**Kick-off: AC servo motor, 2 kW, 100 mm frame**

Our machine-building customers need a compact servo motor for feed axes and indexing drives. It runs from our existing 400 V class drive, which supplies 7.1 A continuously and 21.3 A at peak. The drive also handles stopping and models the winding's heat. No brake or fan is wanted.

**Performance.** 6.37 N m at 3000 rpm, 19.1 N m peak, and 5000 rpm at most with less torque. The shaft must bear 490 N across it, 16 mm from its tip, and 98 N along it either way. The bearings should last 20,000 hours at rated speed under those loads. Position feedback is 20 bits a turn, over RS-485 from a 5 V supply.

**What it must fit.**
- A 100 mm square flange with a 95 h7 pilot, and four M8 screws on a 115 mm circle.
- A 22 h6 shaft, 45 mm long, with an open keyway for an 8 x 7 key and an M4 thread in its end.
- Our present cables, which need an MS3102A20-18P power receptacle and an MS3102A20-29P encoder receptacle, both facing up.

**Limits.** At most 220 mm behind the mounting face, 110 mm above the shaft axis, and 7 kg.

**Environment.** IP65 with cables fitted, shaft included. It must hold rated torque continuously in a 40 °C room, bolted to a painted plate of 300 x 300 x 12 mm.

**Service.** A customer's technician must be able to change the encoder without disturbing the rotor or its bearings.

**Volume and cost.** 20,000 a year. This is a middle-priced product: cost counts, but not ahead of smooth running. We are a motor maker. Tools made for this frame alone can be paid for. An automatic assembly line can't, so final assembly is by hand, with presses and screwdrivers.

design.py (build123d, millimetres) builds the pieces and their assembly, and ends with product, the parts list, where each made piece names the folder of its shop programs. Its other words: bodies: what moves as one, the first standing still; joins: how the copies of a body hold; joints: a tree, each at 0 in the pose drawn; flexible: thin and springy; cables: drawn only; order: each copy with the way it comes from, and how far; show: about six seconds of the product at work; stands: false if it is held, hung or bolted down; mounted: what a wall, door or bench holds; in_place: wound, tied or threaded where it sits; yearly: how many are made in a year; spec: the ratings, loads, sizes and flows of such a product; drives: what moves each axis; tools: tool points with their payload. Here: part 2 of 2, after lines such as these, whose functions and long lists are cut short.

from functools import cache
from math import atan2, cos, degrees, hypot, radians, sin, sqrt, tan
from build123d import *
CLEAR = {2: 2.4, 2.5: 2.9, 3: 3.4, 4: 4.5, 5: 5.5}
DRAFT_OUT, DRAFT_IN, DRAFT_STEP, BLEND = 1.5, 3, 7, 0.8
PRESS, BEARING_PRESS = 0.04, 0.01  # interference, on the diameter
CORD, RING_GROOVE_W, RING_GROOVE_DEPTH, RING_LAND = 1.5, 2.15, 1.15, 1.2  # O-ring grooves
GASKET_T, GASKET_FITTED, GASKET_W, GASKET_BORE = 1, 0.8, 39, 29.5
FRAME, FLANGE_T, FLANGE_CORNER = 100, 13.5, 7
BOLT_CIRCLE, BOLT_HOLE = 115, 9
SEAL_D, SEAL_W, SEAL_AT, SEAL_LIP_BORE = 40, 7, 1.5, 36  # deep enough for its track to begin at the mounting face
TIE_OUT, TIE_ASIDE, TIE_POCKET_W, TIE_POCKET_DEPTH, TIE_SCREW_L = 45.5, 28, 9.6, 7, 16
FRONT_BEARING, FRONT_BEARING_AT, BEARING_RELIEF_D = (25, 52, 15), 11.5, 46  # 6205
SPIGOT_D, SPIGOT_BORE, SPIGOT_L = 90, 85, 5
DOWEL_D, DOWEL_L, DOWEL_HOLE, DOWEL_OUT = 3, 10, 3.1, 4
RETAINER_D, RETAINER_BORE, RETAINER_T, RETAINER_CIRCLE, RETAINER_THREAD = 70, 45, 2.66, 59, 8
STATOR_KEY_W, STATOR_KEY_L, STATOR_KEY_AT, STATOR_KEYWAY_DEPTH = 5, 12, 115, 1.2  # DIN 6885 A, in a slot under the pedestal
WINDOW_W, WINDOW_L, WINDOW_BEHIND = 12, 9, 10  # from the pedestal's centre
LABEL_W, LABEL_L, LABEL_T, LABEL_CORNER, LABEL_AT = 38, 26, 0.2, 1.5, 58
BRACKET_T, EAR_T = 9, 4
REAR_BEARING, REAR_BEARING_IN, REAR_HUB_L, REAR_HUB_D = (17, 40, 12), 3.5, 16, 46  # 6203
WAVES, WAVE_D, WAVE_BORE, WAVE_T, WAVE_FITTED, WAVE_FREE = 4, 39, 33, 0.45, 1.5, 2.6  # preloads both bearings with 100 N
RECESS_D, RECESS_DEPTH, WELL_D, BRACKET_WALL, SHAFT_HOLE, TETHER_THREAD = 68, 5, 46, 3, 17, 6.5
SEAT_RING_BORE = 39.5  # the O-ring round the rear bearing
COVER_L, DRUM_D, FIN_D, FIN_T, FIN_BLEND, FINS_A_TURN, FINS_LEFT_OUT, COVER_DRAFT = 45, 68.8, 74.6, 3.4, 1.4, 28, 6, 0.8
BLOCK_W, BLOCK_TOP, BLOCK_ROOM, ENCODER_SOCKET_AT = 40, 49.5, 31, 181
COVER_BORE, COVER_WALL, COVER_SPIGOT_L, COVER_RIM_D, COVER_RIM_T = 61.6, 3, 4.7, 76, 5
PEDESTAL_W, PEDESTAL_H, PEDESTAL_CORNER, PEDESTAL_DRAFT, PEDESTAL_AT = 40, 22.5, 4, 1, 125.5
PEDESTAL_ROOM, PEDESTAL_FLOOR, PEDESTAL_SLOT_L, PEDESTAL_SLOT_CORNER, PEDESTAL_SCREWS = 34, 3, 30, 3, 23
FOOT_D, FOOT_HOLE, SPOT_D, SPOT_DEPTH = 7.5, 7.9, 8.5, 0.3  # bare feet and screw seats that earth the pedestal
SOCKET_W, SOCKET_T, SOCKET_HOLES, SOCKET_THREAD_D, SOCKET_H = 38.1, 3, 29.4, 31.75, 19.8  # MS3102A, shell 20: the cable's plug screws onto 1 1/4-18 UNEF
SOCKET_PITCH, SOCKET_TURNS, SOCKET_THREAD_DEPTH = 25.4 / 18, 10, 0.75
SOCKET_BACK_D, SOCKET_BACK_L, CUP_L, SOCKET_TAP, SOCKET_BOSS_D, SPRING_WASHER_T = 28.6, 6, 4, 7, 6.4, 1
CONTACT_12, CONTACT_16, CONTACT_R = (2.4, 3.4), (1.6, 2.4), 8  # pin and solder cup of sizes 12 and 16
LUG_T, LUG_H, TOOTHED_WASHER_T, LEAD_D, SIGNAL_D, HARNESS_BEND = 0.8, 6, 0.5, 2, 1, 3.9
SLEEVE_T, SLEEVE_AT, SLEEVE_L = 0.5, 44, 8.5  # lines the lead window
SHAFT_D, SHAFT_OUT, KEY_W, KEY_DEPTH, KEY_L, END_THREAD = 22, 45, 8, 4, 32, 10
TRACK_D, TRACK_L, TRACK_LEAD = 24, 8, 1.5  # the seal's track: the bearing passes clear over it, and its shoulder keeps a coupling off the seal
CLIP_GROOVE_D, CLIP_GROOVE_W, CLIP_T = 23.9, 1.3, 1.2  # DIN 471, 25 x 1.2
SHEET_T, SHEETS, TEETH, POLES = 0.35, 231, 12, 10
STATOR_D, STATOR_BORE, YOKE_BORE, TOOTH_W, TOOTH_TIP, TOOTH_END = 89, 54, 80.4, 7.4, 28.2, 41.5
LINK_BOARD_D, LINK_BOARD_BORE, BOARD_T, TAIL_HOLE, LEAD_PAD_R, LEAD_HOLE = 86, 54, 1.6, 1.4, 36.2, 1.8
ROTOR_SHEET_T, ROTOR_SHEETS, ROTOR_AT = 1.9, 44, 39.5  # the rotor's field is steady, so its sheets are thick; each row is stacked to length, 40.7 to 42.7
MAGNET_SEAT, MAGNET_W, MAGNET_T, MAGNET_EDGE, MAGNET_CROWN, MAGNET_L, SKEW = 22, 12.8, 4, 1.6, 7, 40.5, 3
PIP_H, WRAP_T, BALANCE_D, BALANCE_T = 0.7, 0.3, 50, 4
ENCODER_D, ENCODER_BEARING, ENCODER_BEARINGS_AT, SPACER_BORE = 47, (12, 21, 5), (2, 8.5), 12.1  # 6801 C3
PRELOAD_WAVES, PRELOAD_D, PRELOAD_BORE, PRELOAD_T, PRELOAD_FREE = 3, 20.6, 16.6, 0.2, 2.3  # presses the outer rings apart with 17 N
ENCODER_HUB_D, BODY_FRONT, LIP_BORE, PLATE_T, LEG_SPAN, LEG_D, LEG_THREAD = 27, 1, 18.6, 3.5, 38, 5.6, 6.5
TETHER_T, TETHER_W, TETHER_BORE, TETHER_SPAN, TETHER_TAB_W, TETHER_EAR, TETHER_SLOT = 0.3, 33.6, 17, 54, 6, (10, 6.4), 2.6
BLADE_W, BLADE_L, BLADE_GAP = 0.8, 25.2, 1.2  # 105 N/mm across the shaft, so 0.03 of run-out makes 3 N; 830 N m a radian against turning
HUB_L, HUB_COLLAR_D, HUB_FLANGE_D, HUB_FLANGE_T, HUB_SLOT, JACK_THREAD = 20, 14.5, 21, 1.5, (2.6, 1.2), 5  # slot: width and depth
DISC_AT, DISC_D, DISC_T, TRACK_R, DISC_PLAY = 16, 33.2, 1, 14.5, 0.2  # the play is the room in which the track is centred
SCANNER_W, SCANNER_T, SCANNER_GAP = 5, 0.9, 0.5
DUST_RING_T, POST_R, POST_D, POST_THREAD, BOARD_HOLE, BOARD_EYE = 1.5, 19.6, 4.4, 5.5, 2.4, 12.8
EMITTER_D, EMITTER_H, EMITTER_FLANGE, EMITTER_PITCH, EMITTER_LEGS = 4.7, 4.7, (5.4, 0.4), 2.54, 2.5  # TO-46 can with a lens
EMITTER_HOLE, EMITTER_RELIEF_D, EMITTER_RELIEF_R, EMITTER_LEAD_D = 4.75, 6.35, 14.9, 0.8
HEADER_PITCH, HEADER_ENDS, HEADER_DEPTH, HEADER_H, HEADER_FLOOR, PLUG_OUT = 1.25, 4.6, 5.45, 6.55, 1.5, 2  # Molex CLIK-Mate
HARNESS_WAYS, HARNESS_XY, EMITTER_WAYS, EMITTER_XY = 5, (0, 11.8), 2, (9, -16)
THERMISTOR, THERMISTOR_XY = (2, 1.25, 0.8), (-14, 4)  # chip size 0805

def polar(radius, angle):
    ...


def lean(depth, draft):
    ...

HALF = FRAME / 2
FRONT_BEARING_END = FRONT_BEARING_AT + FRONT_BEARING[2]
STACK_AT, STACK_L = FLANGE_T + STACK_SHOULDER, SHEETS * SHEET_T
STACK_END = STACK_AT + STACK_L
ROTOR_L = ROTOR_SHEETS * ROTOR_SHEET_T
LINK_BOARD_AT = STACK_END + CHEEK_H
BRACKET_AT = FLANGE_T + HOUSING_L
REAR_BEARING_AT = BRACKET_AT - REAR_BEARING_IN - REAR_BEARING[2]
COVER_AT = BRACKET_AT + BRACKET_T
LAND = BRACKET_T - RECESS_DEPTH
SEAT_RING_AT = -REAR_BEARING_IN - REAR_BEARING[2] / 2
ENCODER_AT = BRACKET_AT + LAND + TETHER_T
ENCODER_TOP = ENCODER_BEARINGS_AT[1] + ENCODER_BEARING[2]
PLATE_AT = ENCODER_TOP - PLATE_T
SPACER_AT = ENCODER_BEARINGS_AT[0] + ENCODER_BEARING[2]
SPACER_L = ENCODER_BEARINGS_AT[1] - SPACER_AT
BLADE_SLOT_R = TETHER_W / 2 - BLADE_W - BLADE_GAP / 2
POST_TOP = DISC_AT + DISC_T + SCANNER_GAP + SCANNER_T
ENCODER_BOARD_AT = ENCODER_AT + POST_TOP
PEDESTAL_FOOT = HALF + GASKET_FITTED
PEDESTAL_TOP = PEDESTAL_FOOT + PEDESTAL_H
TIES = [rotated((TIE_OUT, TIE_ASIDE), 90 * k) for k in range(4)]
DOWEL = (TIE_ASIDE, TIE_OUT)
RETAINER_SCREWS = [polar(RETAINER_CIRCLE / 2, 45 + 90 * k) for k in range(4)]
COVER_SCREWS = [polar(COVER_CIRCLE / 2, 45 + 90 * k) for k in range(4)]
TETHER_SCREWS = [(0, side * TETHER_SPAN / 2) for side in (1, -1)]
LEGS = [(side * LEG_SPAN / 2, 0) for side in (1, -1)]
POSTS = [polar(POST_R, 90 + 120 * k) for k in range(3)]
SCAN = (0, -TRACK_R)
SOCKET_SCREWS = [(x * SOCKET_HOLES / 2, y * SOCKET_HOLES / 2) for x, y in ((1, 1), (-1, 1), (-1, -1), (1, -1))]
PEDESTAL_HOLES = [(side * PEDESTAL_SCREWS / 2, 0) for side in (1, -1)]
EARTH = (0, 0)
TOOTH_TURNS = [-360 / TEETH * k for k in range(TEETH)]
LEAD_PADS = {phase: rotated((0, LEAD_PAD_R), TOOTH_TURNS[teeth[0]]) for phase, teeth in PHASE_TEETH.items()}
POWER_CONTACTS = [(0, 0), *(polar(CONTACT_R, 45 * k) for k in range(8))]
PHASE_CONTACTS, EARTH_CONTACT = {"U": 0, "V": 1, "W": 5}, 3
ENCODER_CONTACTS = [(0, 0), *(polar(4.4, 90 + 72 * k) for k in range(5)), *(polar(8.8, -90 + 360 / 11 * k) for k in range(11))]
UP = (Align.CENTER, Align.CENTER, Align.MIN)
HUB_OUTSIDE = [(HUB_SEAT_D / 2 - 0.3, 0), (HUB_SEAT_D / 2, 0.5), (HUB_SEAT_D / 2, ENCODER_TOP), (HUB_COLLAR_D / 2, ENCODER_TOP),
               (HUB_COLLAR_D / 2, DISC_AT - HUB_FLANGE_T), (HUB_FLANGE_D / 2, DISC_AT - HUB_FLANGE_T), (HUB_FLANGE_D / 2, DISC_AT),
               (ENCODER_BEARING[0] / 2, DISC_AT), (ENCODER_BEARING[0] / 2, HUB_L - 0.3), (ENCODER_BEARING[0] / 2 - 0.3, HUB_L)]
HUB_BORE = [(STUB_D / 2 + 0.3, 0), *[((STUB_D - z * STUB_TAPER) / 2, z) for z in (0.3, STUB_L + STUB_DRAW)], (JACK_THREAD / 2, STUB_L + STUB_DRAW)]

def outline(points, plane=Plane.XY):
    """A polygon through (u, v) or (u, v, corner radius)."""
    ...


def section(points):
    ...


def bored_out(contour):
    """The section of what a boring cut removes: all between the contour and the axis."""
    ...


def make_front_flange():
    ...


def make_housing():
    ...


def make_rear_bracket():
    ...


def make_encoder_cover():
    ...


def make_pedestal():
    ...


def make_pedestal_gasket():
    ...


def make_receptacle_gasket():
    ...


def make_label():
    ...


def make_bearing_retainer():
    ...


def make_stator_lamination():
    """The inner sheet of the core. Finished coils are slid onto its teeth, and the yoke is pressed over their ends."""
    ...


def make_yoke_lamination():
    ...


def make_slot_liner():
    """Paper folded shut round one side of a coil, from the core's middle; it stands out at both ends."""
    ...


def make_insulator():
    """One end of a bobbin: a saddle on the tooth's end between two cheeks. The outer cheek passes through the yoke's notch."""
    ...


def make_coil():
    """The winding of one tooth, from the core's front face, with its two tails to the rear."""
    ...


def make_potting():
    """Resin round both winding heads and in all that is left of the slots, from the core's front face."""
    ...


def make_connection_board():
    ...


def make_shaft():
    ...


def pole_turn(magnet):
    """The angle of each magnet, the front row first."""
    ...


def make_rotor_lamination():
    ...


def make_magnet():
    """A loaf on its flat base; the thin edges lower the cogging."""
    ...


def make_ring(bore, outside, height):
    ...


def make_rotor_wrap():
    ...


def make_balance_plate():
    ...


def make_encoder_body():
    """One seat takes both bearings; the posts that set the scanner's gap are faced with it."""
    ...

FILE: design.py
def make_encoder_hub():
    """The taper centres it. A pin key in its slot turns it to the magnets. The M4 screw passes clear through its M5 thread, which serves to press it off the taper."""
    with BuildPart() as hub:
        revolve(section([*HUB_OUTSIDE, (JACK_THREAD / 2, HUB_L), *reversed(HUB_BORE)]), Axis.Z)
        with Locations((0, 0, HUB_L - HUB_SLOT[1])):
            Box(HUB_FLANGE_D, *HUB_SLOT, align=UP, mode=Mode.SUBTRACT)
    return hub.part


def make_encoder_spacer():
    return make_ring(SPACER_BORE, HUB_COLLAR_D, SPACER_L)


def tether_outline():
    with BuildSketch() as blank:
        Rectangle(TETHER_W, TETHER_W)
        Rectangle(TETHER_TAB_W, TETHER_SPAN)
        Rectangle(LEG_SPAN + TETHER_TAB_W, TETHER_TAB_W)
        with Locations(*TETHER_SCREWS):
            Rectangle(*TETHER_EAR)
        fillet(blank.vertices(), 0.9)
    return blank.sketch


def make_tether():
    """A cross spring, stiff only against turning. The bracket holds the middles of two blades, the encoder those of the other two, and a slot frees each from the centre plate."""
    with BuildPart() as tether:
        with BuildSketch():
            add(tether_outline())
            Circle(TETHER_BORE / 2, mode=Mode.SUBTRACT)
            with PolarLocations(BLADE_SLOT_R, 4):
                SlotCenterToCenter(BLADE_L, BLADE_GAP, rotation=90, mode=Mode.SUBTRACT)
            with Locations(*LEGS):
                Circle(CLEAR[2.5] / 2, mode=Mode.SUBTRACT)
            with Locations(*TETHER_SCREWS):
                SlotCenterToCenter(TETHER_SLOT, CLEAR[3], mode=Mode.SUBTRACT)
        extrude(amount=TETHER_T)
    return tether.part


def make_dust_ring():
    """Closes the room round the disc. It fits over the posts and stops just short of the board."""
    outside, inside, height = ENCODER_D / 2, ENCODER_D / 2 - DUST_RING_T, POST_TOP - ENCODER_TOP - 0.1
    with BuildPart() as ring:
        revolve(section([(inside, 0), (outside, 0), (outside - lean(height, 1), height), (inside + lean(height, 1), height)]), Axis.Z)
    return ring.part


def make_encoder_board():
    with BuildPart() as board:
        with BuildSketch():
            Circle(ENCODER_D / 2)
            Circle(BOARD_EYE / 2, mode=Mode.SUBTRACT)
            with Locations(*POSTS):
                Circle(BOARD_HOLE / 2, mode=Mode.SUBTRACT)
        extrude(amount=BOARD_T)
    return board.part


# ---------------------------------------------------------------- bought parts, to their catalogue sizes
def make_receptacle(contacts, heavy=()):
    """MS3102A box receptacle, shell 20, standing on its flange; the heavy contacts are size 12, the others 16."""
    r, top, bore, insert = SOCKET_THREAD_D / 2, SOCKET_T + SOCKET_H, 12.9, SOCKET_T + 5
    root, first = r - SOCKET_THREAD_DEPTH, top - 2 - SOCKET_TURNS * SOCKET_PITCH
    thread = [(radius, first + (turn + part) * SOCKET_PITCH) for turn in range(SOCKET_TURNS) for radius, part in ((root, 0), (r, 0.4), (r, 0.6))]  # as rings
    with BuildPart() as receptacle:
        with BuildSketch():
            RectangleRounded(SOCKET_W, SOCKET_W, PEDESTAL_CORNER)
            with Locations(*SOCKET_SCREWS):
                Circle(3.2 / 2, mode=Mode.SUBTRACT)
        extrude(amount=SOCKET_T)
        fillet(receptacle.faces().sort_by(Axis.Z)[-1].outer_wire().edges(), BLEND)
        revolve(section([(0, -SOCKET_BACK_L), (SOCKET_BACK_D / 2, -SOCKET_BACK_L), (SOCKET_BACK_D / 2, SOCKET_T), (root, SOCKET_T),
                         *thread, (root, top - 2), (root, top, 1), (bore, top), (bore, insert), (0, insert)]), Axis.Z)
        with Locations((0, bore, insert)):  # polarising key
            Box(2.2, 2.4, top - insert - 2, align=UP)
        for k, contact in enumerate(contacts):
            pin_d, cup_d = CONTACT_12 if k in heavy else CONTACT_16
            with Locations((*contact, insert)):
                Cylinder(pin_d / 2, 10, align=UP)
            with Locations((*contact, -SOCKET_BACK_L - CUP_L)):
                Cylinder(cup_d / 2, CUP_L, align=UP)
    return receptacle.part


def make_cap_screw(size, length):
    head, key = {3: (5.5, 2.5), 4: (7, 3), 5: (8.5, 4)}[size]
    with BuildPart() as screw:
        revolve(bored_out([(size * 0.38, -length), (size / 2, size * 0.12 - length), (size / 2, 0), (head / 2, 0), (head / 2, size * 0.9), (head / 2 - size * 0.08, size)]), Axis.Z)
        with BuildSketch(Plane.XY.offset(size)):
            RegularPolygon(key / 2, 6, major_radius=False)
        extrude(amount=-size * 0.55, mode=Mode.SUBTRACT)
    return screw.part


def make_round_screw(size, length, head, height, key=None):
    """A pan head with a cross recess, or with key a button head."""
    with BuildPart() as screw:
        revolve(bored_out([(size * 0.38, -length), (size / 2, size * 0.12 - length), (size / 2, 0), (head / 2, 0), (head / 2, height * 0.4), (head * 0.42, height * 0.75), (head * 0.28, height)]), Axis.Z)
        with BuildSketch(Plane.XY.offset(height)):
            if key:
                RegularPolygon(key / 2, 6, major_radius=False)
            else:
                with PolarLocations(0, 2, angular_range=180):
                    Rectangle(head * 0.5, head * 0.12)
        extrude(amount=-height * 0.6, mode=Mode.SUBTRACT)
    return screw.part


def make_bearing_rings(bore, outside, width):
    """Inner and outer ring."""
    shoulder, ball = bore + 0.32 * (outside - bore), 0.14 * (outside - bore)  # balls, cage and seals are one band on the outer ring
    with BuildPart() as inner:
        add(make_ring(bore, shoulder, width))
        with Locations((0, 0, width / 2)):
            Torus((bore + outside) / 4, ball + 0.02, mode=Mode.SUBTRACT)
    with BuildPart() as outer:
        add(make_ring(shoulder + 0.2, outside, width))
        with Locations((0, 0, width / 2)):
            Torus((bore + outside) / 4, ball)
    return inner.part, outer.part


def make_o_ring(bore):
    with BuildPart() as ring:
        Torus((bore + CORD) / 2, CORD / 2)
    return ring.part


def make_oil_seal():
    """Rotary shaft seal DIN 3760 AS, with its dust lip to the front."""
    r, out = TRACK_D / 2, SEAL_D / 2
    with BuildPart() as seal:
        revolve(section([(out, 0), (out, SEAL_W), (out - 1.6, SEAL_W), (out - 1.6, 1.6), (r + 2.8, 1.6), (r + 2.8, SEAL_W - 0.8), (r + 0.8, SEAL_W - 0.8),
                         (r, SEAL_W - 1.6), (r, SEAL_W - 2), (r + 1.2, 2.6), (r, 1.6), (r, 1.2), (r + 1.5, 0)]), Axis.Z)
    return seal.part


def make_circlip():
    with BuildPart() as clip:
        with BuildSketch():
            with Locations((0, -0.6)):
                Circle(CLIP_GROOVE_D / 2 + 2.4)
            with Locations((0, CLIP_GROOVE_D / 2 + 1.7)):
                RectangleRounded(10, 5, 1.5)
                with GridLocations(6, 1, 2, 1):
                    Circle(1, mode=Mode.SUBTRACT)
                Rectangle(2, 8, mode=Mode.SUBTRACT)
            Circle(CLIP_GROOVE_D / 2, mode=Mode.SUBTRACT)
        extrude(amount=CLIP_T)
    return clip.part


def make_wave_washer(waves, bore, outside, thickness, fitted):
    """As pressed against a bearing's outer ring."""
    rise, half = fitted - thickness, polar(bore / 2, 180 / waves)[1]
    with BuildPart() as wave:
        rows = [(-outside, 0), (-half * 0.85, 0), (-half * 0.2, rise), (half * 0.2, rise), (half * 0.85, 0), (outside, 0)]
        extrude(section([*rows, *[(x, z + thickness) for x, z in reversed(rows)]]), outside, dir=(0, 1, 0))
        extrude(outline([(0, 0), polar(2 * outside, 90 - 180 / waves), polar(2 * outside, 90 + 180 / waves)]), fitted, dir=(0, 0, 1), mode=Mode.INTERSECT)
    with BuildPart() as washer:
        with PolarLocations(0, waves):
            add(wave.part)
        add(make_ring(bore, outside, fitted), mode=Mode.INTERSECT)
    return washer.part


def make_stator_key():
    with BuildPart() as key:
        with BuildSketch():
            SlotOverall(STATOR_KEY_L, STATOR_KEY_W, rotation=90)
        extrude(amount=STATOR_KEY_W)
    return key.part


def make_dowel():
    with BuildPart() as dowel:
        Cylinder(DOWEL_D / 2, DOWEL_L, align=UP)
        chamfer(dowel.edges().filter_by(GeomType.CIRCLE), 0.3)
    return dowel.part


def make_earth_lug():
    """Ring terminal for M4 with its crimp barrel bent up."""
    with BuildPart() as lug:
        with BuildSketch():
            Circle(4)
            Rectangle(3.6, CONTACT_R, align=(Align.CENTER, Align.MIN))
            Circle(4.3 / 2, mode=Mode.SUBTRACT)
        extrude(amount=LUG_T)
        with Locations((0, CONTACT_R)):
            Cylinder(2, LUG_H, align=UP)
    return lug.part


def make_lead_sleeve():
    """Round sleeving, pressed oval by the window that it lines."""
    with BuildPart() as sleeve:
        with BuildSketch():
            SlotOverall(WINDOW_W, WINDOW_L)
            SlotOverall(WINDOW_W - 2 * SLEEVE_T, WINDOW_L - 2 * SLEEVE_T, mode=Mode.SUBTRACT)
        extrude(amount=SLEEVE_L)
    return sleeve.part


def make_emitter():
    """It shines along +z from the face of its flange."""
    flange, thickness = EMITTER_FLANGE
    with BuildPart() as led:
        revolve(section([(0, -thickness), (flange / 2, -thickness), (flange / 2, 0), (EMITTER_D / 2, 0), (EMITTER_D / 2, EMITTER_H, 1.2), (0, EMITTER_H)]), Axis.Z)
        with Locations((0, 0, -EMITTER_LEGS)), GridLocations(EMITTER_PITCH, 1, 2, 1):
            Cylinder(0.45 / 2, EMITTER_LEGS, align=UP)
    return led.part


def make_scanner():
    with BuildPart() as scanner:
        Box(SCANNER_W, SCANNER_W, SCANNER_T, align=UP)
    return scanner.part


def make_thermistor():
    with BuildPart() as thermistor:
        Box(*THERMISTOR, align=UP)
    return thermistor.part


def make_header(ways):
    width = (ways - 1) * HEADER_PITCH + HEADER_ENDS
    with BuildPart() as header:
        Box(width, HEADER_DEPTH, HEADER_H, align=UP)
        with Locations((0, 0, HEADER_FLOOR)):
            Box(width - 1.2, HEADER_DEPTH - 1.2, HEADER_H, align=UP, mode=Mode.SUBTRACT)
        with Locations((0, HEADER_DEPTH / 2, 2 * HEADER_FLOOR)):  # keyway
            Box(width / 2, 2, HEADER_H, align=UP, mode=Mode.SUBTRACT)
    return header.part


def make_plug(ways):
    width, height = (ways - 1) * HEADER_PITCH + HEADER_ENDS, HEADER_H - HEADER_FLOOR
    with BuildPart() as plug:
        Box(width - 1.2 + PRESS, HEADER_DEPTH - 1.2 + PRESS, height, align=UP)
        with Locations((0, HEADER_DEPTH / 2 - 0.6, HEADER_FLOOR)):  # key and latch
            Box(width / 2 - 0.2, 1.2, height - HEADER_FLOOR, align=UP)
        with Locations((0, 0, height)):
            Box(width, HEADER_DEPTH, PLUG_OUT, align=UP)
    return plug.part


# ---------------------------------------------------------------- where the pieces stand
MOTOR = Location(Plane((0, 0, HALF), x_dir=(0, 1, 0), z_dir=(1, 0, 0)))  # the shaft lies along x, its tip to the left
FLIP = Rot(0, 180, 0)


def at(z, point=(0, 0), turn=0):
    """A place z behind the mounting face."""
    return MOTOR * Pos(*point, z) * Rot(0, 0, turn)


def on_top(height, z, point=(0, 0)):
    """A place on a level face, height above the axis, with its own y to the front."""
    return MOTOR * Pos(0, height, z) * Rot(-90, 0, 0) * Pos(point)


def ring_at(face, way):
    return at(face + way * (RING_LAND + RING_GROOVE_W / 2))


SOCKETS = [(PEDESTAL_TOP, PEDESTAL_AT), (BLOCK_TOP, ENCODER_SOCKET_AT)]
SQUEEZE = (GASKET_T - GASKET_FITTED) / 2
HEADER_AT = ENCODER_BOARD_AT + BOARD_T
PEDESTAL_SEAT = PEDESTAL_FOOT + PEDESTAL_FLOOR - SPOT_DEPTH

if __name__ == "__main__":
    stator_sheet, yoke_sheet, rotor_sheet = make_stator_lamination(), make_yoke_lamination(), make_rotor_lamination()
    liner, insulator, coil, toothed_washer = make_slot_liner(), make_insulator(), make_coil(), make_ring(4.3, 8, TOOTHED_WASHER_T)
    magnet, balance_plate, gasket, end_ring = make_magnet(), make_balance_plate(), make_receptacle_gasket(), make_o_ring(SPIGOT_D - 2 * CORD)
    front_inner, front_outer = make_bearing_rings(*FRONT_BEARING)
    rear_inner, rear_outer = make_bearing_rings(*REAR_BEARING)
    small_inner, small_outer = make_bearing_rings(*ENCODER_BEARING)
    tie_screw, socket_screw, m4_screw = make_cap_screw(5, TIE_SCREW_L), make_cap_screw(3, 10), make_cap_screw(4, 10)
    retainer_screw, tether_screw, leg_screw = make_round_screw(3, 8, 5.7, 1.65, key=2), make_round_screw(3, 6, 5.6, 2.4), make_round_screw(2.5, 6, 5, 2.1)
    board_screw, spring_washer = make_round_screw(2, 6, 4, 1.6), make_ring(3.1, 5.6, SPRING_WASHER_T)
    assembly = Compound(children=[
        at(0) * make_front_flange(),  # Front flange-1
        at(FLANGE_T) * make_housing(),  # Housing-1
        at(BRACKET_AT) * make_rear_bracket(),  # Rear bracket-1
        at(COVER_AT) * make_encoder_cover(),  # Encoder cover-1
        on_top(PEDESTAL_FOOT, PEDESTAL_AT) * make_pedestal(),  # Pedestal-1
        on_top(HALF - SQUEEZE, PEDESTAL_AT) * make_pedestal_gasket(),  # Pedestal gasket-1
        *[on_top(height - SQUEEZE, z) * gasket for height, z in SOCKETS],  # Receptacle gasket
        on_top(PEDESTAL_TOP + GASKET_FITTED, PEDESTAL_AT) * make_receptacle(POWER_CONTACTS, PHASE_CONTACTS.values()),  # Power receptacle-1
        on_top(BLOCK_TOP + GASKET_FITTED, ENCODER_SOCKET_AT) * make_receptacle(ENCODER_CONTACTS),  # Encoder receptacle-1
        *[on_top(height + GASKET_FITTED + SOCKET_T, z, p) * spring_washer for height, z in SOCKETS for p in SOCKET_SCREWS],  # Spring washer
        *[on_top(height + GASKET_FITTED + SOCKET_T + SPRING_WASHER_T, z, p) * socket_screw for height, z in SOCKETS for p in SOCKET_SCREWS],  # Receptacle screw
        *[on_top(PEDESTAL_SEAT + TOOTHED_WASHER_T, PEDESTAL_AT, p) * m4_screw for p in PEDESTAL_HOLES],  # Pedestal screw
        on_top(HALF, PEDESTAL_AT, EARTH) * toothed_washer,  # Toothed washer-1
        *[on_top(PEDESTAL_SEAT, PEDESTAL_AT, p) * toothed_washer for p in PEDESTAL_HOLES],  # Toothed washer
        on_top(HALF + TOOTHED_WASHER_T, PEDESTAL_AT, EARTH) * make_earth_lug(),  # Earth lug-1
        on_top(HALF + TOOTHED_WASHER_T + LUG_T, PEDESTAL_AT, EARTH) * make_round_screw(4, 6, 8, 3.1),  # Earth screw-1
        on_top(SLEEVE_AT, PEDESTAL_AT + WINDOW_BEHIND) * make_lead_sleeve(),  # Lead sleeve-1
        on_top(HALF, LABEL_AT) * make_label(),  # Label-1
        *[at(TIE_POCKET_DEPTH, p) * FLIP * tie_screw for p in TIES],  # End screw
        *[at(BRACKET_AT + EAR_T, p) * tie_screw for p in TIES],  # End screw
        at(BRACKET_AT + DOWEL_OUT - DOWEL_L, DOWEL) * make_dowel(),  # Dowel-1
        *[at(COVER_AT + COVER_RIM_T, p) * m4_screw for p in COVER_SCREWS],  # Cover screw
        *[ring_at(face, way) * end_ring for face, way in ((FLANGE_T, 1), (BRACKET_AT, -1))],  # End O ring
        ring_at(COVER_AT, -1) * make_o_ring(RECESS_D - 2 * CORD),  # Cover O ring-1
        at(BRACKET_AT + SEAT_RING_AT) * make_o_ring(SEAT_RING_BORE),  # Seat O ring-1
        at(SEAL_AT) * make_oil_seal(),  # Oil seal-1
        at(FRONT_BEARING_AT) * front_outer,  # Front bearing outer ring-1
        at(FRONT_BEARING_AT) * front_inner,  # Front bearing inner ring-1
        at(REAR_BEARING_AT) * rear_outer,  # Rear bearing outer ring-1
        at(REAR_BEARING_AT) * rear_inner,  # Rear bearing inner ring-1
        at(FRONT_BEARING_END) * make_bearing_retainer(),  # Bearing retainer-1
        *[at(FRONT_BEARING_END + RETAINER_T, p) * retainer_screw for p in RETAINER_SCREWS],  # Retainer screw
        at(FRONT_BEARING_AT - CLIP_T) * make_circlip(),  # Circlip-1
        at(BRACKET_AT - REAR_BEARING_IN) * make_wave_washer(WAVES, WAVE_BORE, WAVE_D, WAVE_T, WAVE_FITTED),  # Wave washer-1
        *[at(STACK_AT + SHEET_T * k) * stator_sheet for k in range(SHEETS)],  # Stator lamination
        *[at(STACK_AT + SHEET_T * k) * yoke_sheet for k in range(SHEETS)],  # Yoke lamination
        on_top(STATOR_D / 2 - STATOR_KEYWAY_DEPTH + 0.1, STATOR_KEY_AT) * make_stator_key(),  # Stator key-1
        *[at(STACK_AT + STACK_L / 2, turn=turn) * side * liner for side in (Location(), FLIP) for turn in TOOTH_TURNS],  # Slot liner
        *[at(STACK_AT, turn=turn) * FLIP * insulator for turn in TOOTH_TURNS],  # Insulator
        *[at(STACK_END, turn=turn) * insulator for turn in TOOTH_TURNS],  # Insulator
        *[at(STACK_AT, turn=turn) * coil for turn in TOOTH_TURNS],  # Coil
        at(STACK_AT) * make_potting(),  # Stator potting-1
        at(LINK_BOARD_AT) * make_connection_board(),  # Connection board-1
        at(0) * make_shaft(),  # Shaft-1
        *[at(z) * balance_plate for z in (ROTOR_AT - BALANCE_T, ROTOR_AT + ROTOR_L)],  # Balance plate
        *[at(ROTOR_AT + ROTOR_SHEET_T * k) * rotor_sheet for k in range(ROTOR_SHEETS // 2)],  # Rotor lamination
        *[at(ROTOR_AT + ROTOR_SHEET_T * (k + 1)) * FLIP * rotor_sheet for k in range(ROTOR_SHEETS // 2, ROTOR_SHEETS)],  # Rotor lamination
        *[at(ROTOR_AT + ROTOR_L / 2 * (k // POLES), turn=pole_turn(k)) * Pos(MAGNET_SEAT, 0) * magnet for k in range(2 * POLES)],  # Magnet
        at(ROTOR_AT) * make_rotor_wrap(),  # Rotor wrap-1
        at(BRACKET_AT + LAND) * make_tether(),  # Tether-1
        *[at(ENCODER_AT, p) * tether_screw for p in TETHER_SCREWS],  # Tether screw
        *[at(BRACKET_AT + LAND, p) * FLIP * leg_screw for p in LEGS],  # Encoder body screw
        at(ENCODER_AT) * make_encoder_body(),  # Encoder body-1
        *[at(ENCODER_AT + z) * small_outer for z in ENCODER_BEARINGS_AT],  # Encoder bearing outer ring
        *[at(ENCODER_AT + z) * small_inner for z in ENCODER_BEARINGS_AT],  # Encoder bearing inner ring
        at(ENCODER_AT + SPACER_AT) * make_encoder_spacer(),  # Encoder spacer-1
        at(ENCODER_AT + SPACER_AT) * make_wave_washer(PRELOAD_WAVES, PRELOAD_BORE, PRELOAD_D, PRELOAD_T, SPACER_L),  # Encoder wave washer-1
        at(ENCODER_AT) * make_encoder_hub(),  # Encoder hub-1
        at(ENCODER_AT + HUB_L) * make_cap_screw(4, 16),  # Hub screw-1
        at(ENCODER_AT + DISC_AT) * make_ring(ENCODER_BEARING[0] + DISC_PLAY, DISC_D, DISC_T),  # Code disc-1
        at(ENCODER_AT + ENCODER_TOP) * make_dust_ring(),  # Dust ring-1
        at(ENCODER_AT + PLATE_AT, SCAN) * make_emitter(),  # Emitter-1
        at(ENCODER_BOARD_AT - SCANNER_T, SCAN) * make_scanner(),  # Scanner-1
        at(ENCODER_BOARD_AT) * make_encoder_board(),  # Encoder board-1
        at(HEADER_AT, THERMISTOR_XY) * make_thermistor(),  # Thermistor-1
        *[at(HEADER_AT, p) * board_screw for p in POSTS],  # Board screw
        at(HEADER_AT, HARNESS_XY) * make_header(HARNESS_WAYS),  # Harness socket-1
        at(HEADER_AT + HEADER_FLOOR, HARNESS_XY) * make_plug(HARNESS_WAYS),  # Harness plug-1
        at(HEADER_AT, EMITTER_XY) * make_header(EMITTER_WAYS),  # Emitter socket-1
        at(HEADER_AT + HEADER_FLOOR, EMITTER_XY) * make_plug(EMITTER_WAYS),  # Emitter plug-1
    ])


# ---------------------------------------------------------------- the product
def copies(name, last, first=1):
    return [f"{name}-{k}" for k in range(first, last + 1)]


def made(name, material, finish, **more):
    return {name: {"folder": name.lower().replace(" ", "_"), "material": material, "finish": finish, **more}}


def wire(diameter, colour, *way):
    """A wire through (point, direction) pairs, given in the motor's own frame."""
    return {"d": diameter, "finish": f"{colour} plastic", "through": [["frame", [z, x, y + HALF], [w, u, v]] for (x, y, z), (u, v, w) in way]}


def cup(socket, contact):
    """The end of a receptacle's solder cup."""
    height, z = SOCKETS[socket]
    return contact[0], height + GASKET_FITTED - SOCKET_BACK_L - CUP_L, z - contact[1]


def phase_lead(phase, colour, across, *between):
    pad, window = LEAD_PADS[phase], PEDESTAL_AT + WINDOW_BEHIND
    return wire(LEAD_D, colour, ((*pad, LINK_BOARD_AT + BOARD_T), (0, 0, 1)), *between,
                ((across, HALF - 3, window + 2.2), (0, 1, 0)), (cup(0, POWER_CONTACTS[PHASE_CONTACTS[phase]]), (0, 1, 0)))


def plug_way(centre, ways, pin):
    """Where a wire leaves its plug."""
    return centre[0] + (pin - (ways - 1) / 2) * HEADER_PITCH, centre[1], HEADER_AT + HEADER_H + PLUG_OUT

def emitter_wire(pin, colour):
    """From a leg, round the rim of the encoder, to its plug."""
    x, y, top = plug_way(EMITTER_XY, EMITTER_WAYS, pin)
    leg, bend, rim = ENCODER_AT + PLATE_AT - EMITTER_LEGS, 3 * EMITTER_LEAD_D + 0.6, ENCODER_D / 2 + 1.5
    start, outward, side = (SCAN[0] + (pin - 0.5) * EMITTER_PITCH, SCAN[1]), polar(1, -60), polar(rim, -70 + 4 * pin)
    return wire(EMITTER_LEAD_D, colour, ((*start, leg), (0, 0, -1)), ((start[0] + bend * outward[0], start[1] + bend * outward[1], leg - bend), (*outward, 0)),
                ((*side, leg + 1), (0, 0, 1)), ((*side, top), (0, 0, 1)), (((x + side[0]) / 2, (y + side[1]) / 2, top + bend), (x - side[0], y - side[1], 0)), ((x, y, top), (0, 0, -1)))


def harness_wire(pin, colour, contact):
    """With a loop behind the board, so that the plug goes in before the cover goes on."""
    x, y, top = plug_way(HARNESS_XY, HARNESS_WAYS, pin)
    near, far, bend = top + HARNESS_BEND, top + 3 * HARNESS_BEND, HARNESS_BEND
    return wire(SIGNAL_D, colour, ((x, y, top), (0, 0, 1)), ((x, y - bend, near), (0, -1, 0)), ((x, -y, near), (0, -1, 0)), ((x, -y - bend, near + bend), (0, 0, 1)),
                ((x, -y, far), (0, 1, 0)), ((x, y + bend, far), (0, 1, 0)), (cup(1, ENCODER_CONTACTS[contact]), (0, 1, 0)))


def put(names, way, travel, **more):
    return {"put": [names] if isinstance(names, str) else names, "from": way, "travel": travel, **more}


def stack(name, sheets):
    return {"group": name, "steps": [{"put": sheets[:1]}, *[put(sheet, REAR, 2) for sheet in sheets[1:]]]}


def bobbin(tooth):
    """A coil is wound aside on a mandrel, clockwise for an odd tooth and anticlockwise for an even one, and heated until its turns bond; then its liners are folded shut."""
    return {"group": f"bobbin {tooth}", "steps": [
        {"put": [f"Insulator-{tooth}"]},
        put([f"Slot liner-{tooth}", f"Slot liner-{tooth + TEETH}"], REAR, 5),
        put(f"Insulator-{tooth + TEETH}", REAR, 10),
        {"put": [f"Coil-{tooth}"], "in_place": "wound"}]}


def receptacle(name, number):
    first, last = 4 * number - 3, 4 * number
    return [put(f"Receptacle gasket-{number}", ABOVE, 10), put(f"{name}-1", ABOVE, 20),
            put(copies("Spring washer", last, first), ABOVE, 25), put(copies("Receptacle screw", last, first), ABOVE, 35)]


FRONT, REAR, ABOVE = [-1, 0, 0], [1, 0, 0], [0, 0, 1]
BLACK, OLIVE = "#1b1b1d paint", "#2d2f1b paint"
LEAD_RUN = LINK_BOARD_AT + BOARD_T + 7
STATOR_SHEETS, YOKE_SHEETS, ROTOR_SHEET_COPIES = copies("Stator lamination", SHEETS), copies("Yoke lamination", SHEETS), copies("Rotor lamination", ROTOR_SHEETS)

product = {
    "name": "AC servo motor, 2 kW, 100 mm frame",
    "yearly": 20000,
    "pieces": {
        **made("Front flange", "aluminium A380", BLACK),
        **made("Housing", "aluminium 6063-T6", BLACK),
        **made("Rear bracket", "aluminium A380", BLACK),
        **made("Encoder cover", "aluminium A380", BLACK),
        **made("Pedestal", "aluminium A380", BLACK),
        **made("Pedestal gasket", "rubber NBR", "black rubber"),
        **made("Receptacle gasket", "rubber NBR", "black rubber"),
        **made("Label", "PET", "#9ea1ab plastic"),
        **made("Bearing retainer", "structural steel S355", "zinc steel"),
        **made("Stator lamination", "electrical steel M270-35A", "steel"),  # both have a C-4 insulating coat
        **made("Yoke lamination", "electrical steel M270-35A", "steel"),
        **made("Rotor lamination", "steel DC01", "steel"),  # plain mild steel
        **made("Insulator", "PPS-GF40", "#d8c9a3 plastic"),
        **made("Connection board", "FR4", "green plastic"),
        **made("Shaft", "steel C45", "steel"),  # the seal's track is induction-hardened to 55 HRC and ground
        **made("Balance plate", "aluminium 6061-T6", "aluminium"),
        **made("Encoder body", "aluminium A380", "aluminium"),
        **made("Encoder hub", "stainless steel 303", "stainless steel"),
        **made("Encoder spacer", "stainless steel 303", "stainless steel"),
        **made("Tether", "stainless spring steel 301", "stainless steel", flexible=True),
        **made("Dust ring", "PBT-GF30", "black plastic"),
        **made("Encoder board", "FR4", "green plastic"),
        "Coil": {"bought": "self-bonding enamelled copper wire 1.0 mm, grade 2, class 180, wound 35 turns from the same tail, odd copies clockwise and even copies anticlockwise", "material": "copper", "finish": "copper", "grams": 50},
        "Slot liner": {"bought": "aramid slot insulation paper 0.25 mm, cut and creased from the reel", "material": "aramid paper", "finish": "#efe9d6 plastic", "grams": 0.7, "flexible": True},
        "Stator potting": {"bought": "filled epoxy potting resin, class F", "material": "epoxy resin", "finish": "#e4ded0 plastic", "grams": 120},
        "Magnet": {"bought": "sintered NdFeB magnet N45UH, nickel plated, 40.5 x 12.8 x 4", "material": "steel", "finish": "nickel", "grams": 13},  # NdFeB, north and south in turn; steel is the nearest material
        "Rotor wrap": {"bought": "resin-impregnated glass banding tape 0.3 mm", "material": "glass fibre", "finish": "#cdbf8a plastic", "grams": 7},
        "Power receptacle": {"bought": "MS3102A20-18P box receptacle, 9 contacts, three of them for 23 A, 500 V", "material": "aluminium", "finish": OLIVE, "grams": 42},
        "Encoder receptacle": {"bought": "MS3102A20-29P box receptacle, 17 contacts", "material": "aluminium", "finish": OLIVE, "grams": 42},
        "Oil seal": {"bought": "rotary shaft seal DIN 3760 AS 24 x 40 x 7", "material": "rubber NBR", "finish": "black rubber", "grams": 9},
        "End O ring": {"bought": "ORING 87x1.5", "material": "rubber NBR"},
        "Cover O ring": {"bought": "ORING 65x1.5", "material": "rubber NBR"},
        "Seat O ring": {"bought": f"ORING {SEAT_RING_BORE}x{CORD}", "material": "rubber NBR"},
        "Front bearing outer ring": {"bought": "BEARING 6205"},  # all four bearings are sealed and greased for life
        "Front bearing inner ring": {"bought": "BEARING 6205"},
        "Rear bearing outer ring": {"bought": "BEARING 6203"},
        "Rear bearing inner ring": {"bought": "BEARING 6203"},
        "Encoder bearing outer ring": {"bought": "BEARING 6801", "clearance": "C3"},  # the press fit and the taper under it both widen the inner ring
        "Encoder bearing inner ring": {"bought": "BEARING 6801", "clearance": "C3"},
        "Circlip": {"bought": "circlip DIN 471 25 x 1.2", "material": "spring steel", "finish": "blackened steel", "grams": 2, "flexible": True},
        "Wave washer": {"bought": f"wave spring washer {WAVE_BORE} x {WAVE_D} x {WAVE_T}, {WAVES} waves, free height {WAVE_FREE}", "material": "spring steel", "finish": "blackened steel", "grams": 1, "flexible": True},
        "Encoder wave washer": {"bought": f"wave spring washer {PRELOAD_BORE} x {PRELOAD_D} x {PRELOAD_T}, {PRELOAD_WAVES} waves, free height {PRELOAD_FREE}", "material": "spring steel", "finish": "blackened steel", "grams": 0.2, "flexible": True},
        "Code disc": {"bought": "chrome-on-glass code disc 33.2 x 12.2 x 1, 1024 lines, index and three ten-pole commutation tracks", "material": "glass", "finish": "clear", "grams": 2},  # chrome toward the scanner
        "Emitter": {"bought": "collimated infrared emitter 850 nm 20 mA, TO-46 with lens, isolated case, on leads, 125 C (as iC-TL85)", "material": "steel", "finish": "nickel", "grams": 0.4},
        "Scanner": {"bought": "phased-array encoder chip with reticle, 1024 lines, optoQFN32 5 x 5, 120 C (as iC-PT3324H)", "material": "glass", "finish": "clear", "grams": 0.1},
        "Thermistor": {"bought": "NTC chip thermistor 10 kohm, 0805, 125 C", "material": "glass", "finish": "black plastic", "grams": 0.01},  # ceramic; glass is the nearest material
        "Harness socket": {"bought": "Molex CLIK-Mate 502382 socket, 5 ways, 105 C", "material": "PA6-GF30", "finish": "white plastic", "grams": 0.4},
        "Harness plug": {"bought": "Molex CLIK-Mate 502380 plug, 5 ways, 105 C", "material": "PBT-GF30", "finish": "white plastic", "grams": 0.3},
        "Emitter socket": {"bought": "Molex CLIK-Mate 502382 socket, 2 ways, 105 C", "material": "PA6-GF30", "finish": "white plastic", "grams": 0.2},
        "Emitter plug": {"bought": "Molex CLIK-Mate 502380 plug, 2 ways, 105 C", "material": "PBT-GF30", "finish": "white plastic", "grams": 0.2},
        "Lead sleeve": {"bought": "silicone-coated glass sleeving 10 x 0.5, 2.5 kV", "material": "silicone", "finish": "white rubber", "grams": 0.2},
        "Earth lug": {"bought": "ring terminal M4 for 1.5 mm2, angled", "material": "copper", "finish": "tin", "grams": 1},
        "Toothed washer": {"bought": "toothed lock washer DIN 6797 A 4.3", "material": "spring steel", "finish": "zinc steel", "grams": 0.2},
        "Spring washer": {"bought": "spring washer DIN 7980 3", "material": "spring steel", "finish": "blackened steel", "grams": 0.1},
        "Dowel": {"bought": "ISO2338 3x10"},
        "Stator key": {"bought": "parallel key DIN 6885 A 5 x 5 x 12", "material": "steel C45", "finish": "steel", "grams": 2},
        "End screw": {"bought": "ISO4762 M5x16", "finish": "blackened steel"},  # every screw without a lock washer has a locking patch on its thread
        "Receptacle screw": {"bought": "ISO4762 M3x10", "finish": "blackened steel"},
        "Cover screw": {"bought": "ISO4762 M4x10", "finish": "blackened steel"},
        "Pedestal screw": {"bought": "ISO4762 M4x10"},
        "Hub screw": {"bought": "ISO4762 M4x16"},
        "Retainer screw": {"bought": "ISO7380 M3x8"},
        "Earth screw": {"bought": "ISO7045 M4x6"},
        "Tether screw": {"bought": "ISO7045 M3x6"},
        "Encoder body screw": {"bought": "ISO7045 M2.5x6"},
        "Board screw": {"bought": "ISO7045 M2x6"},
    },
    "bodies": {
        "frame": ["Front flange-1"],
        "rotor": ["Shaft-1", *copies("Balance plate", 2), *ROTOR_SHEET_COPIES, *copies("Magnet", 2 * POLES), "Rotor wrap-1", "Circlip-1",
                  "Front bearing inner ring-1", "Rear bearing inner ring-1", *copies("Encoder bearing inner ring", 2), "Encoder spacer-1", "Encoder hub-1", "Hub screw-1", "Code disc-1"],
    },
    "joins": [
        *[[a, b, "glue"] for sheets in (STATOR_SHEETS, YOKE_SHEETS, ROTOR_SHEET_COPIES) for a, b in zip(sheets, sheets[1:])],  # dots of adhesive, put on in the die
        *[[star, yoke, "press"] for star, yoke in zip(STATOR_SHEETS, YOKE_SHEETS)],
        *[[sheet, "Housing-1", "glue"] for sheet in YOKE_SHEETS],  # heat-conducting class F epoxy; the key alone bears the peak torque, at 60 MPa
        ["Stator key-1", "Housing-1", "press"],  # h9 in P9, both at their nominal size
        *[[copy, "Shaft-1", "press"] for copy in (*ROTOR_SHEET_COPIES, *copies("Balance plate", 2), "Front bearing inner ring-1", "Rear bearing inner ring-1")],
        *[[copy, ROTOR_SHEET_COPIES[ROTOR_SHEETS // 4 * (1 + 2 * (k // POLES))], "glue"] for k, copy in enumerate(copies("Magnet", 2 * POLES))],  # glued to every sheet of its row
        *[[copy, "Rotor wrap-1", "glue"] for copy in copies("Magnet", 2 * POLES)],
        *[[copy, "Connection board-1", "solder"] for copy in copies("Coil", TEETH)],
        *[[copy, "Encoder hub-1", "press"] for copy in copies("Encoder bearing inner ring", 2)],
        *[[copy, "Encoder body-1", "glue"] for copy in copies("Encoder bearing outer ring", 2)],  # retaining compound
        ["Dowel-1", "Housing-1", "press"],  # m6 in H7, both at their nominal size
        ["Oil seal-1", "Front flange-1", "press"],  # its rubber jacket is 0.2 over the bore before it goes in
        ["Circlip-1", "Shaft-1", "snap"],
        ["Stator potting-1", YOKE_SHEETS[0], "glue"],  # it bonds to the whole core, and to coils, liners, insulators and board as well
        ["Lead sleeve-1", "Housing-1", "glue"],  # silicone adhesive
        ["Label-1", "Housing-1", "glue"],
        ["Code disc-1", "Encoder hub-1", "glue"],
        ["Emitter-1", "Encoder body-1", "glue"],
        ["Dust ring-1", "Encoder body-1", "glue"],
        *[[copy, "Encoder board-1", "solder"] for copy in ("Scanner-1", "Thermistor-1", "Harness socket-1", "Emitter socket-1")],
        *[[f"{name} plug-1", f"{name} socket-1", "press"] for name in ("Harness", "Emitter")],  # latched
    ],
    "joints": [{"name": "shaft", "type": "hinge", "on": "frame", "moves": "rotor", "at": [0, 0, HALF], "axis": [1, 0, 0]}],
    "drives": [{"joint": "shaft", "by": ["Coil-1", "Magnet-1"], "rated": 6.37, "peak": 19.1, "speed": 5000 * 6, "brake": False}],  # all coils and magnets drive; rated torque to 3000 rpm, less to 5000
    "tools": [{"on": "Shaft-1", "at": [-SHAFT_OUT + KEY_L / 2, 0, HALF], "payload_kg": 50}],  # a motor lifts nothing: this is its permitted radial load, 490 N
    # Supply: the drive stands in its cabinet, holds the fuses, the overload trip and the stop circuit, and reaches the motor at the two receptacles.
    #   Power rail: 3 x 400 V from the drive's inverter, 7.1 A rated (rated torque takes 6.3), 21.3 A peak. Power receptacle, 1.5 mm2 leads U, V, W,
    #     connection board, four coils in series a phase, star point on the board. Earth: receptacle, lug, housing;
    #     the pedestal by its bare feet and toothed washers, the receptacles' shells by their screws.
    #   Encoder rail: 5 V, 0.2 A from the drive. Encoder receptacle, harness (5 V, ground, data +, data -, shield), encoder board.
    #     The board carries the scanner and a thermistor, and feeds the emitter by a plug. Its interpolation and RS-485 circuit has
    #     still to be worked out; until then neither position nor the thermistor's reading reaches the drive.
    #   There is no brake, fan or stop button on the motor.
    "cables": [
        phase_lead("U", "red", 0),
        phase_lead("V", "white", 2.6, ((*polar(LEAD_PAD_R, 12), LEAD_RUN), (*polar(1, 102), 0)), ((*polar(LEAD_PAD_R - 1, 65), LEAD_RUN), (*polar(1, 155), 0))),
        phase_lead("W", "black", -2.6, ((*polar(LEAD_PAD_R + 1, 108), LEAD_RUN - 0.8), (*polar(1, 25), 0))),
        wire(LEAD_D, "#7fb21e", ((0, HALF + TOOTHED_WASHER_T + LUG_H, PEDESTAL_AT - CONTACT_R), (0, 1, 0)), (cup(0, POWER_CONTACTS[EARTH_CONTACT]), (0, 1, 0))),
        *[harness_wire(pin, colour, contact) for pin, (colour, contact) in enumerate((("red", 15), ("black", 16), ("blue", 6), ("purple", 7), ("green", 8)))],
        *[emitter_wire(pin, colour) for pin, colour in enumerate(("orange", "grey"))],
    ],
    "order": [
        stack("star", STATOR_SHEETS),
        stack("yoke", YOKE_SHEETS),
        *[bobbin(tooth) for tooth in range(1, TEETH + 1)],
        {"group": "stator", "steps": [
            {"put": ["@star"]},
            *[put(f"@bobbin {tooth}", [0, *polar(1, 90 + turn)], 16) for tooth, turn in enumerate(TOOTH_TURNS, 1)],
            put("@yoke", FRONT, 95),
            put("Connection board-1", REAR, 10),  # it comes with the three phase leads on it
            {"put": ["Stator potting-1"], "in_place": "poured"}]},  # under vacuum, in a mould of its own, so no resin reaches the housing's threads
        {"group": "main board", "steps": [{"put": ["Encoder board-1"]}, put("Scanner-1", FRONT, 5), put(["Thermistor-1", "Harness socket-1", "Emitter socket-1"], REAR, 10)]},
        {"group": "hub", "steps": [
            {"put": ["Encoder hub-1"]},
            put(["Encoder bearing outer ring-2", "Encoder bearing inner ring-2"], FRONT, 15),  # each bearing is pressed home by its inner ring
            put(["Encoder spacer-1", "Encoder wave washer-1"], FRONT, 10),
            put(["Encoder bearing outer ring-1", "Encoder bearing inner ring-1"], FRONT, 10)]},
        {"group": "encoder", "steps": [
            {"put": ["Encoder body-1"]},
            put("@hub", REAR, 20),  # the outer rings slide in, and the compound sets with the preload on
            put("Emitter-1", FRONT, 15),
            put("Tether-1", FRONT, 10),
            put(copies("Encoder body screw", 2), FRONT, 10),
            put("Code disc-1", REAR, 10),  # turned under a camera and nudged until its track runs true within 0.002; then ultraviolet light sets the glue
            put("Dust ring-1", REAR, 15),
            put("@main board", REAR, 10),
            put("Emitter plug-1", REAR, 10),
            put(copies("Board screw", 3), REAR, 12)]},  # tightened once the board is shifted to the best signal; what error is left goes into the controller's table
        stack("rotor core", ROTOR_SHEET_COPIES),
        {"group": "rotor", "steps": [
            {"put": ["Shaft-1"]},
            put("Balance plate-1", REAR, 130),
            put("@rotor core", REAR, 130),
            *[put(copy, [0, *polar(1, pole_turn(k))], 10) for k, copy in enumerate(copies("Magnet", 2 * POLES))],
            put("Balance plate-2", REAR, 50),
            {"put": ["Rotor wrap-1"], "in_place": "wound"},
            put(["Rear bearing outer ring-1", "Rear bearing inner ring-1"], REAR, 40)]},
        {"group": "front end", "steps": [
            {"put": ["Front flange-1"]},
            put(["Front bearing outer ring-1", "Front bearing inner ring-1"], REAR, 20),
            put("Bearing retainer-1", REAR, 10),
            put(copies("Retainer screw", 4), REAR, 15),  # to 0.8 N m, before the magnets come near
            put("End O ring-1", REAR, 20),
            put("@rotor", REAR, 80),  # a tube through the seal's bore backs the inner ring
            put("Circlip-1", FRONT, 60),
            put("Oil seal-1", FRONT, 55)]},  # over a tapered sleeve that covers keyway and shoulder
        {"group": "rear end", "steps": [{"put": ["Rear bracket-1"]}, put("End O ring-2", FRONT, 20), put("Wave washer-1", FRONT, 20), put("Seat O ring-1", FRONT, 12)]},
        {"group": "cover", "steps": [{"put": ["Encoder cover-1"]}, put("Cover O ring-1", FRONT, 10), *receptacle("Encoder receptacle", 2)]},  # the receptacle comes with harness and plug on it
        {"put": ["Housing-1"]},
        put("Stator key-1", ABOVE, 10),
        put("@stator", REAR, 120),  # both at 120 C, down to the shoulder; the key finds its groove and turns the leads to the window
        put("Lead sleeve-1", ABOVE, 15),  # the leads are fed through it while the rear end is open
        put("Dowel-1", REAR, 10),
        put("@front end", FRONT, 160),
        put(copies("End screw", 4), FRONT, 25),
        put("@rear end", REAR, 40),
        put(copies("End screw", 8, 5), REAR, 25),
        put("Toothed washer-1", ABOVE, 10),
        put("Earth lug-1", ABOVE, 10),
        put("Earth screw-1", ABOVE, 15),
        put("Pedestal gasket-1", ABOVE, 15),
        put("Pedestal-1", ABOVE, 15),
        put(copies("Toothed washer", 3, 2), ABOVE, 25),
        put(copies("Pedestal screw", 2), ABOVE, 35),
        *receptacle("Power receptacle", 1),
        put("@encoder", REAR, 25),
        put(copies("Tether screw", 2), REAR, 40),
        put("Hub screw-1", REAR, 25),  # tightened once the hub is turned to the rotor, which a direct current holds
        put("Harness plug-1", REAR, 10),
        put("@cover", REAR, 45),
        put(copies("Cover screw", 4), REAR, 55),
        put("Label-1", ABOVE, 10),
    ],
    "show": [{"move": {"shaft": 90}, "seconds": 1}, {"move": {"shaft": -180}, "seconds": 1.2}, {"move": {"shaft": 1440}, "seconds": 2.8}, {"move": {"shaft": 1080}, "seconds": 1}],
    "stands": False,
    "mounted": ["Front flange-1"],
    "spec": {
        "size": [SHAFT_OUT + COVER_AT + COVER_L, FRAME, 147], "grams": 6200, "volts": 400, "watts": 2000, "ip": 65,  # the mass is an estimate for the 100 mm, 2 kW frame
        "mates": [["Front flange-1", f"PCD {BOLT_CIRCLE}"]],
        "loads": [{"on": "Shaft-1", "newtons": 490, "way": [0, 0, -1], "at": [-SHAFT_OUT + KEY_L / 2, 0, HALF]},
                  {"on": "Shaft-1", "newtons": 98, "way": [1, 0, 0], "at": [-SHAFT_OUT, 0, HALF]},
                  {"joint": "shaft", "newton_metres": 19.1}],
    },
}
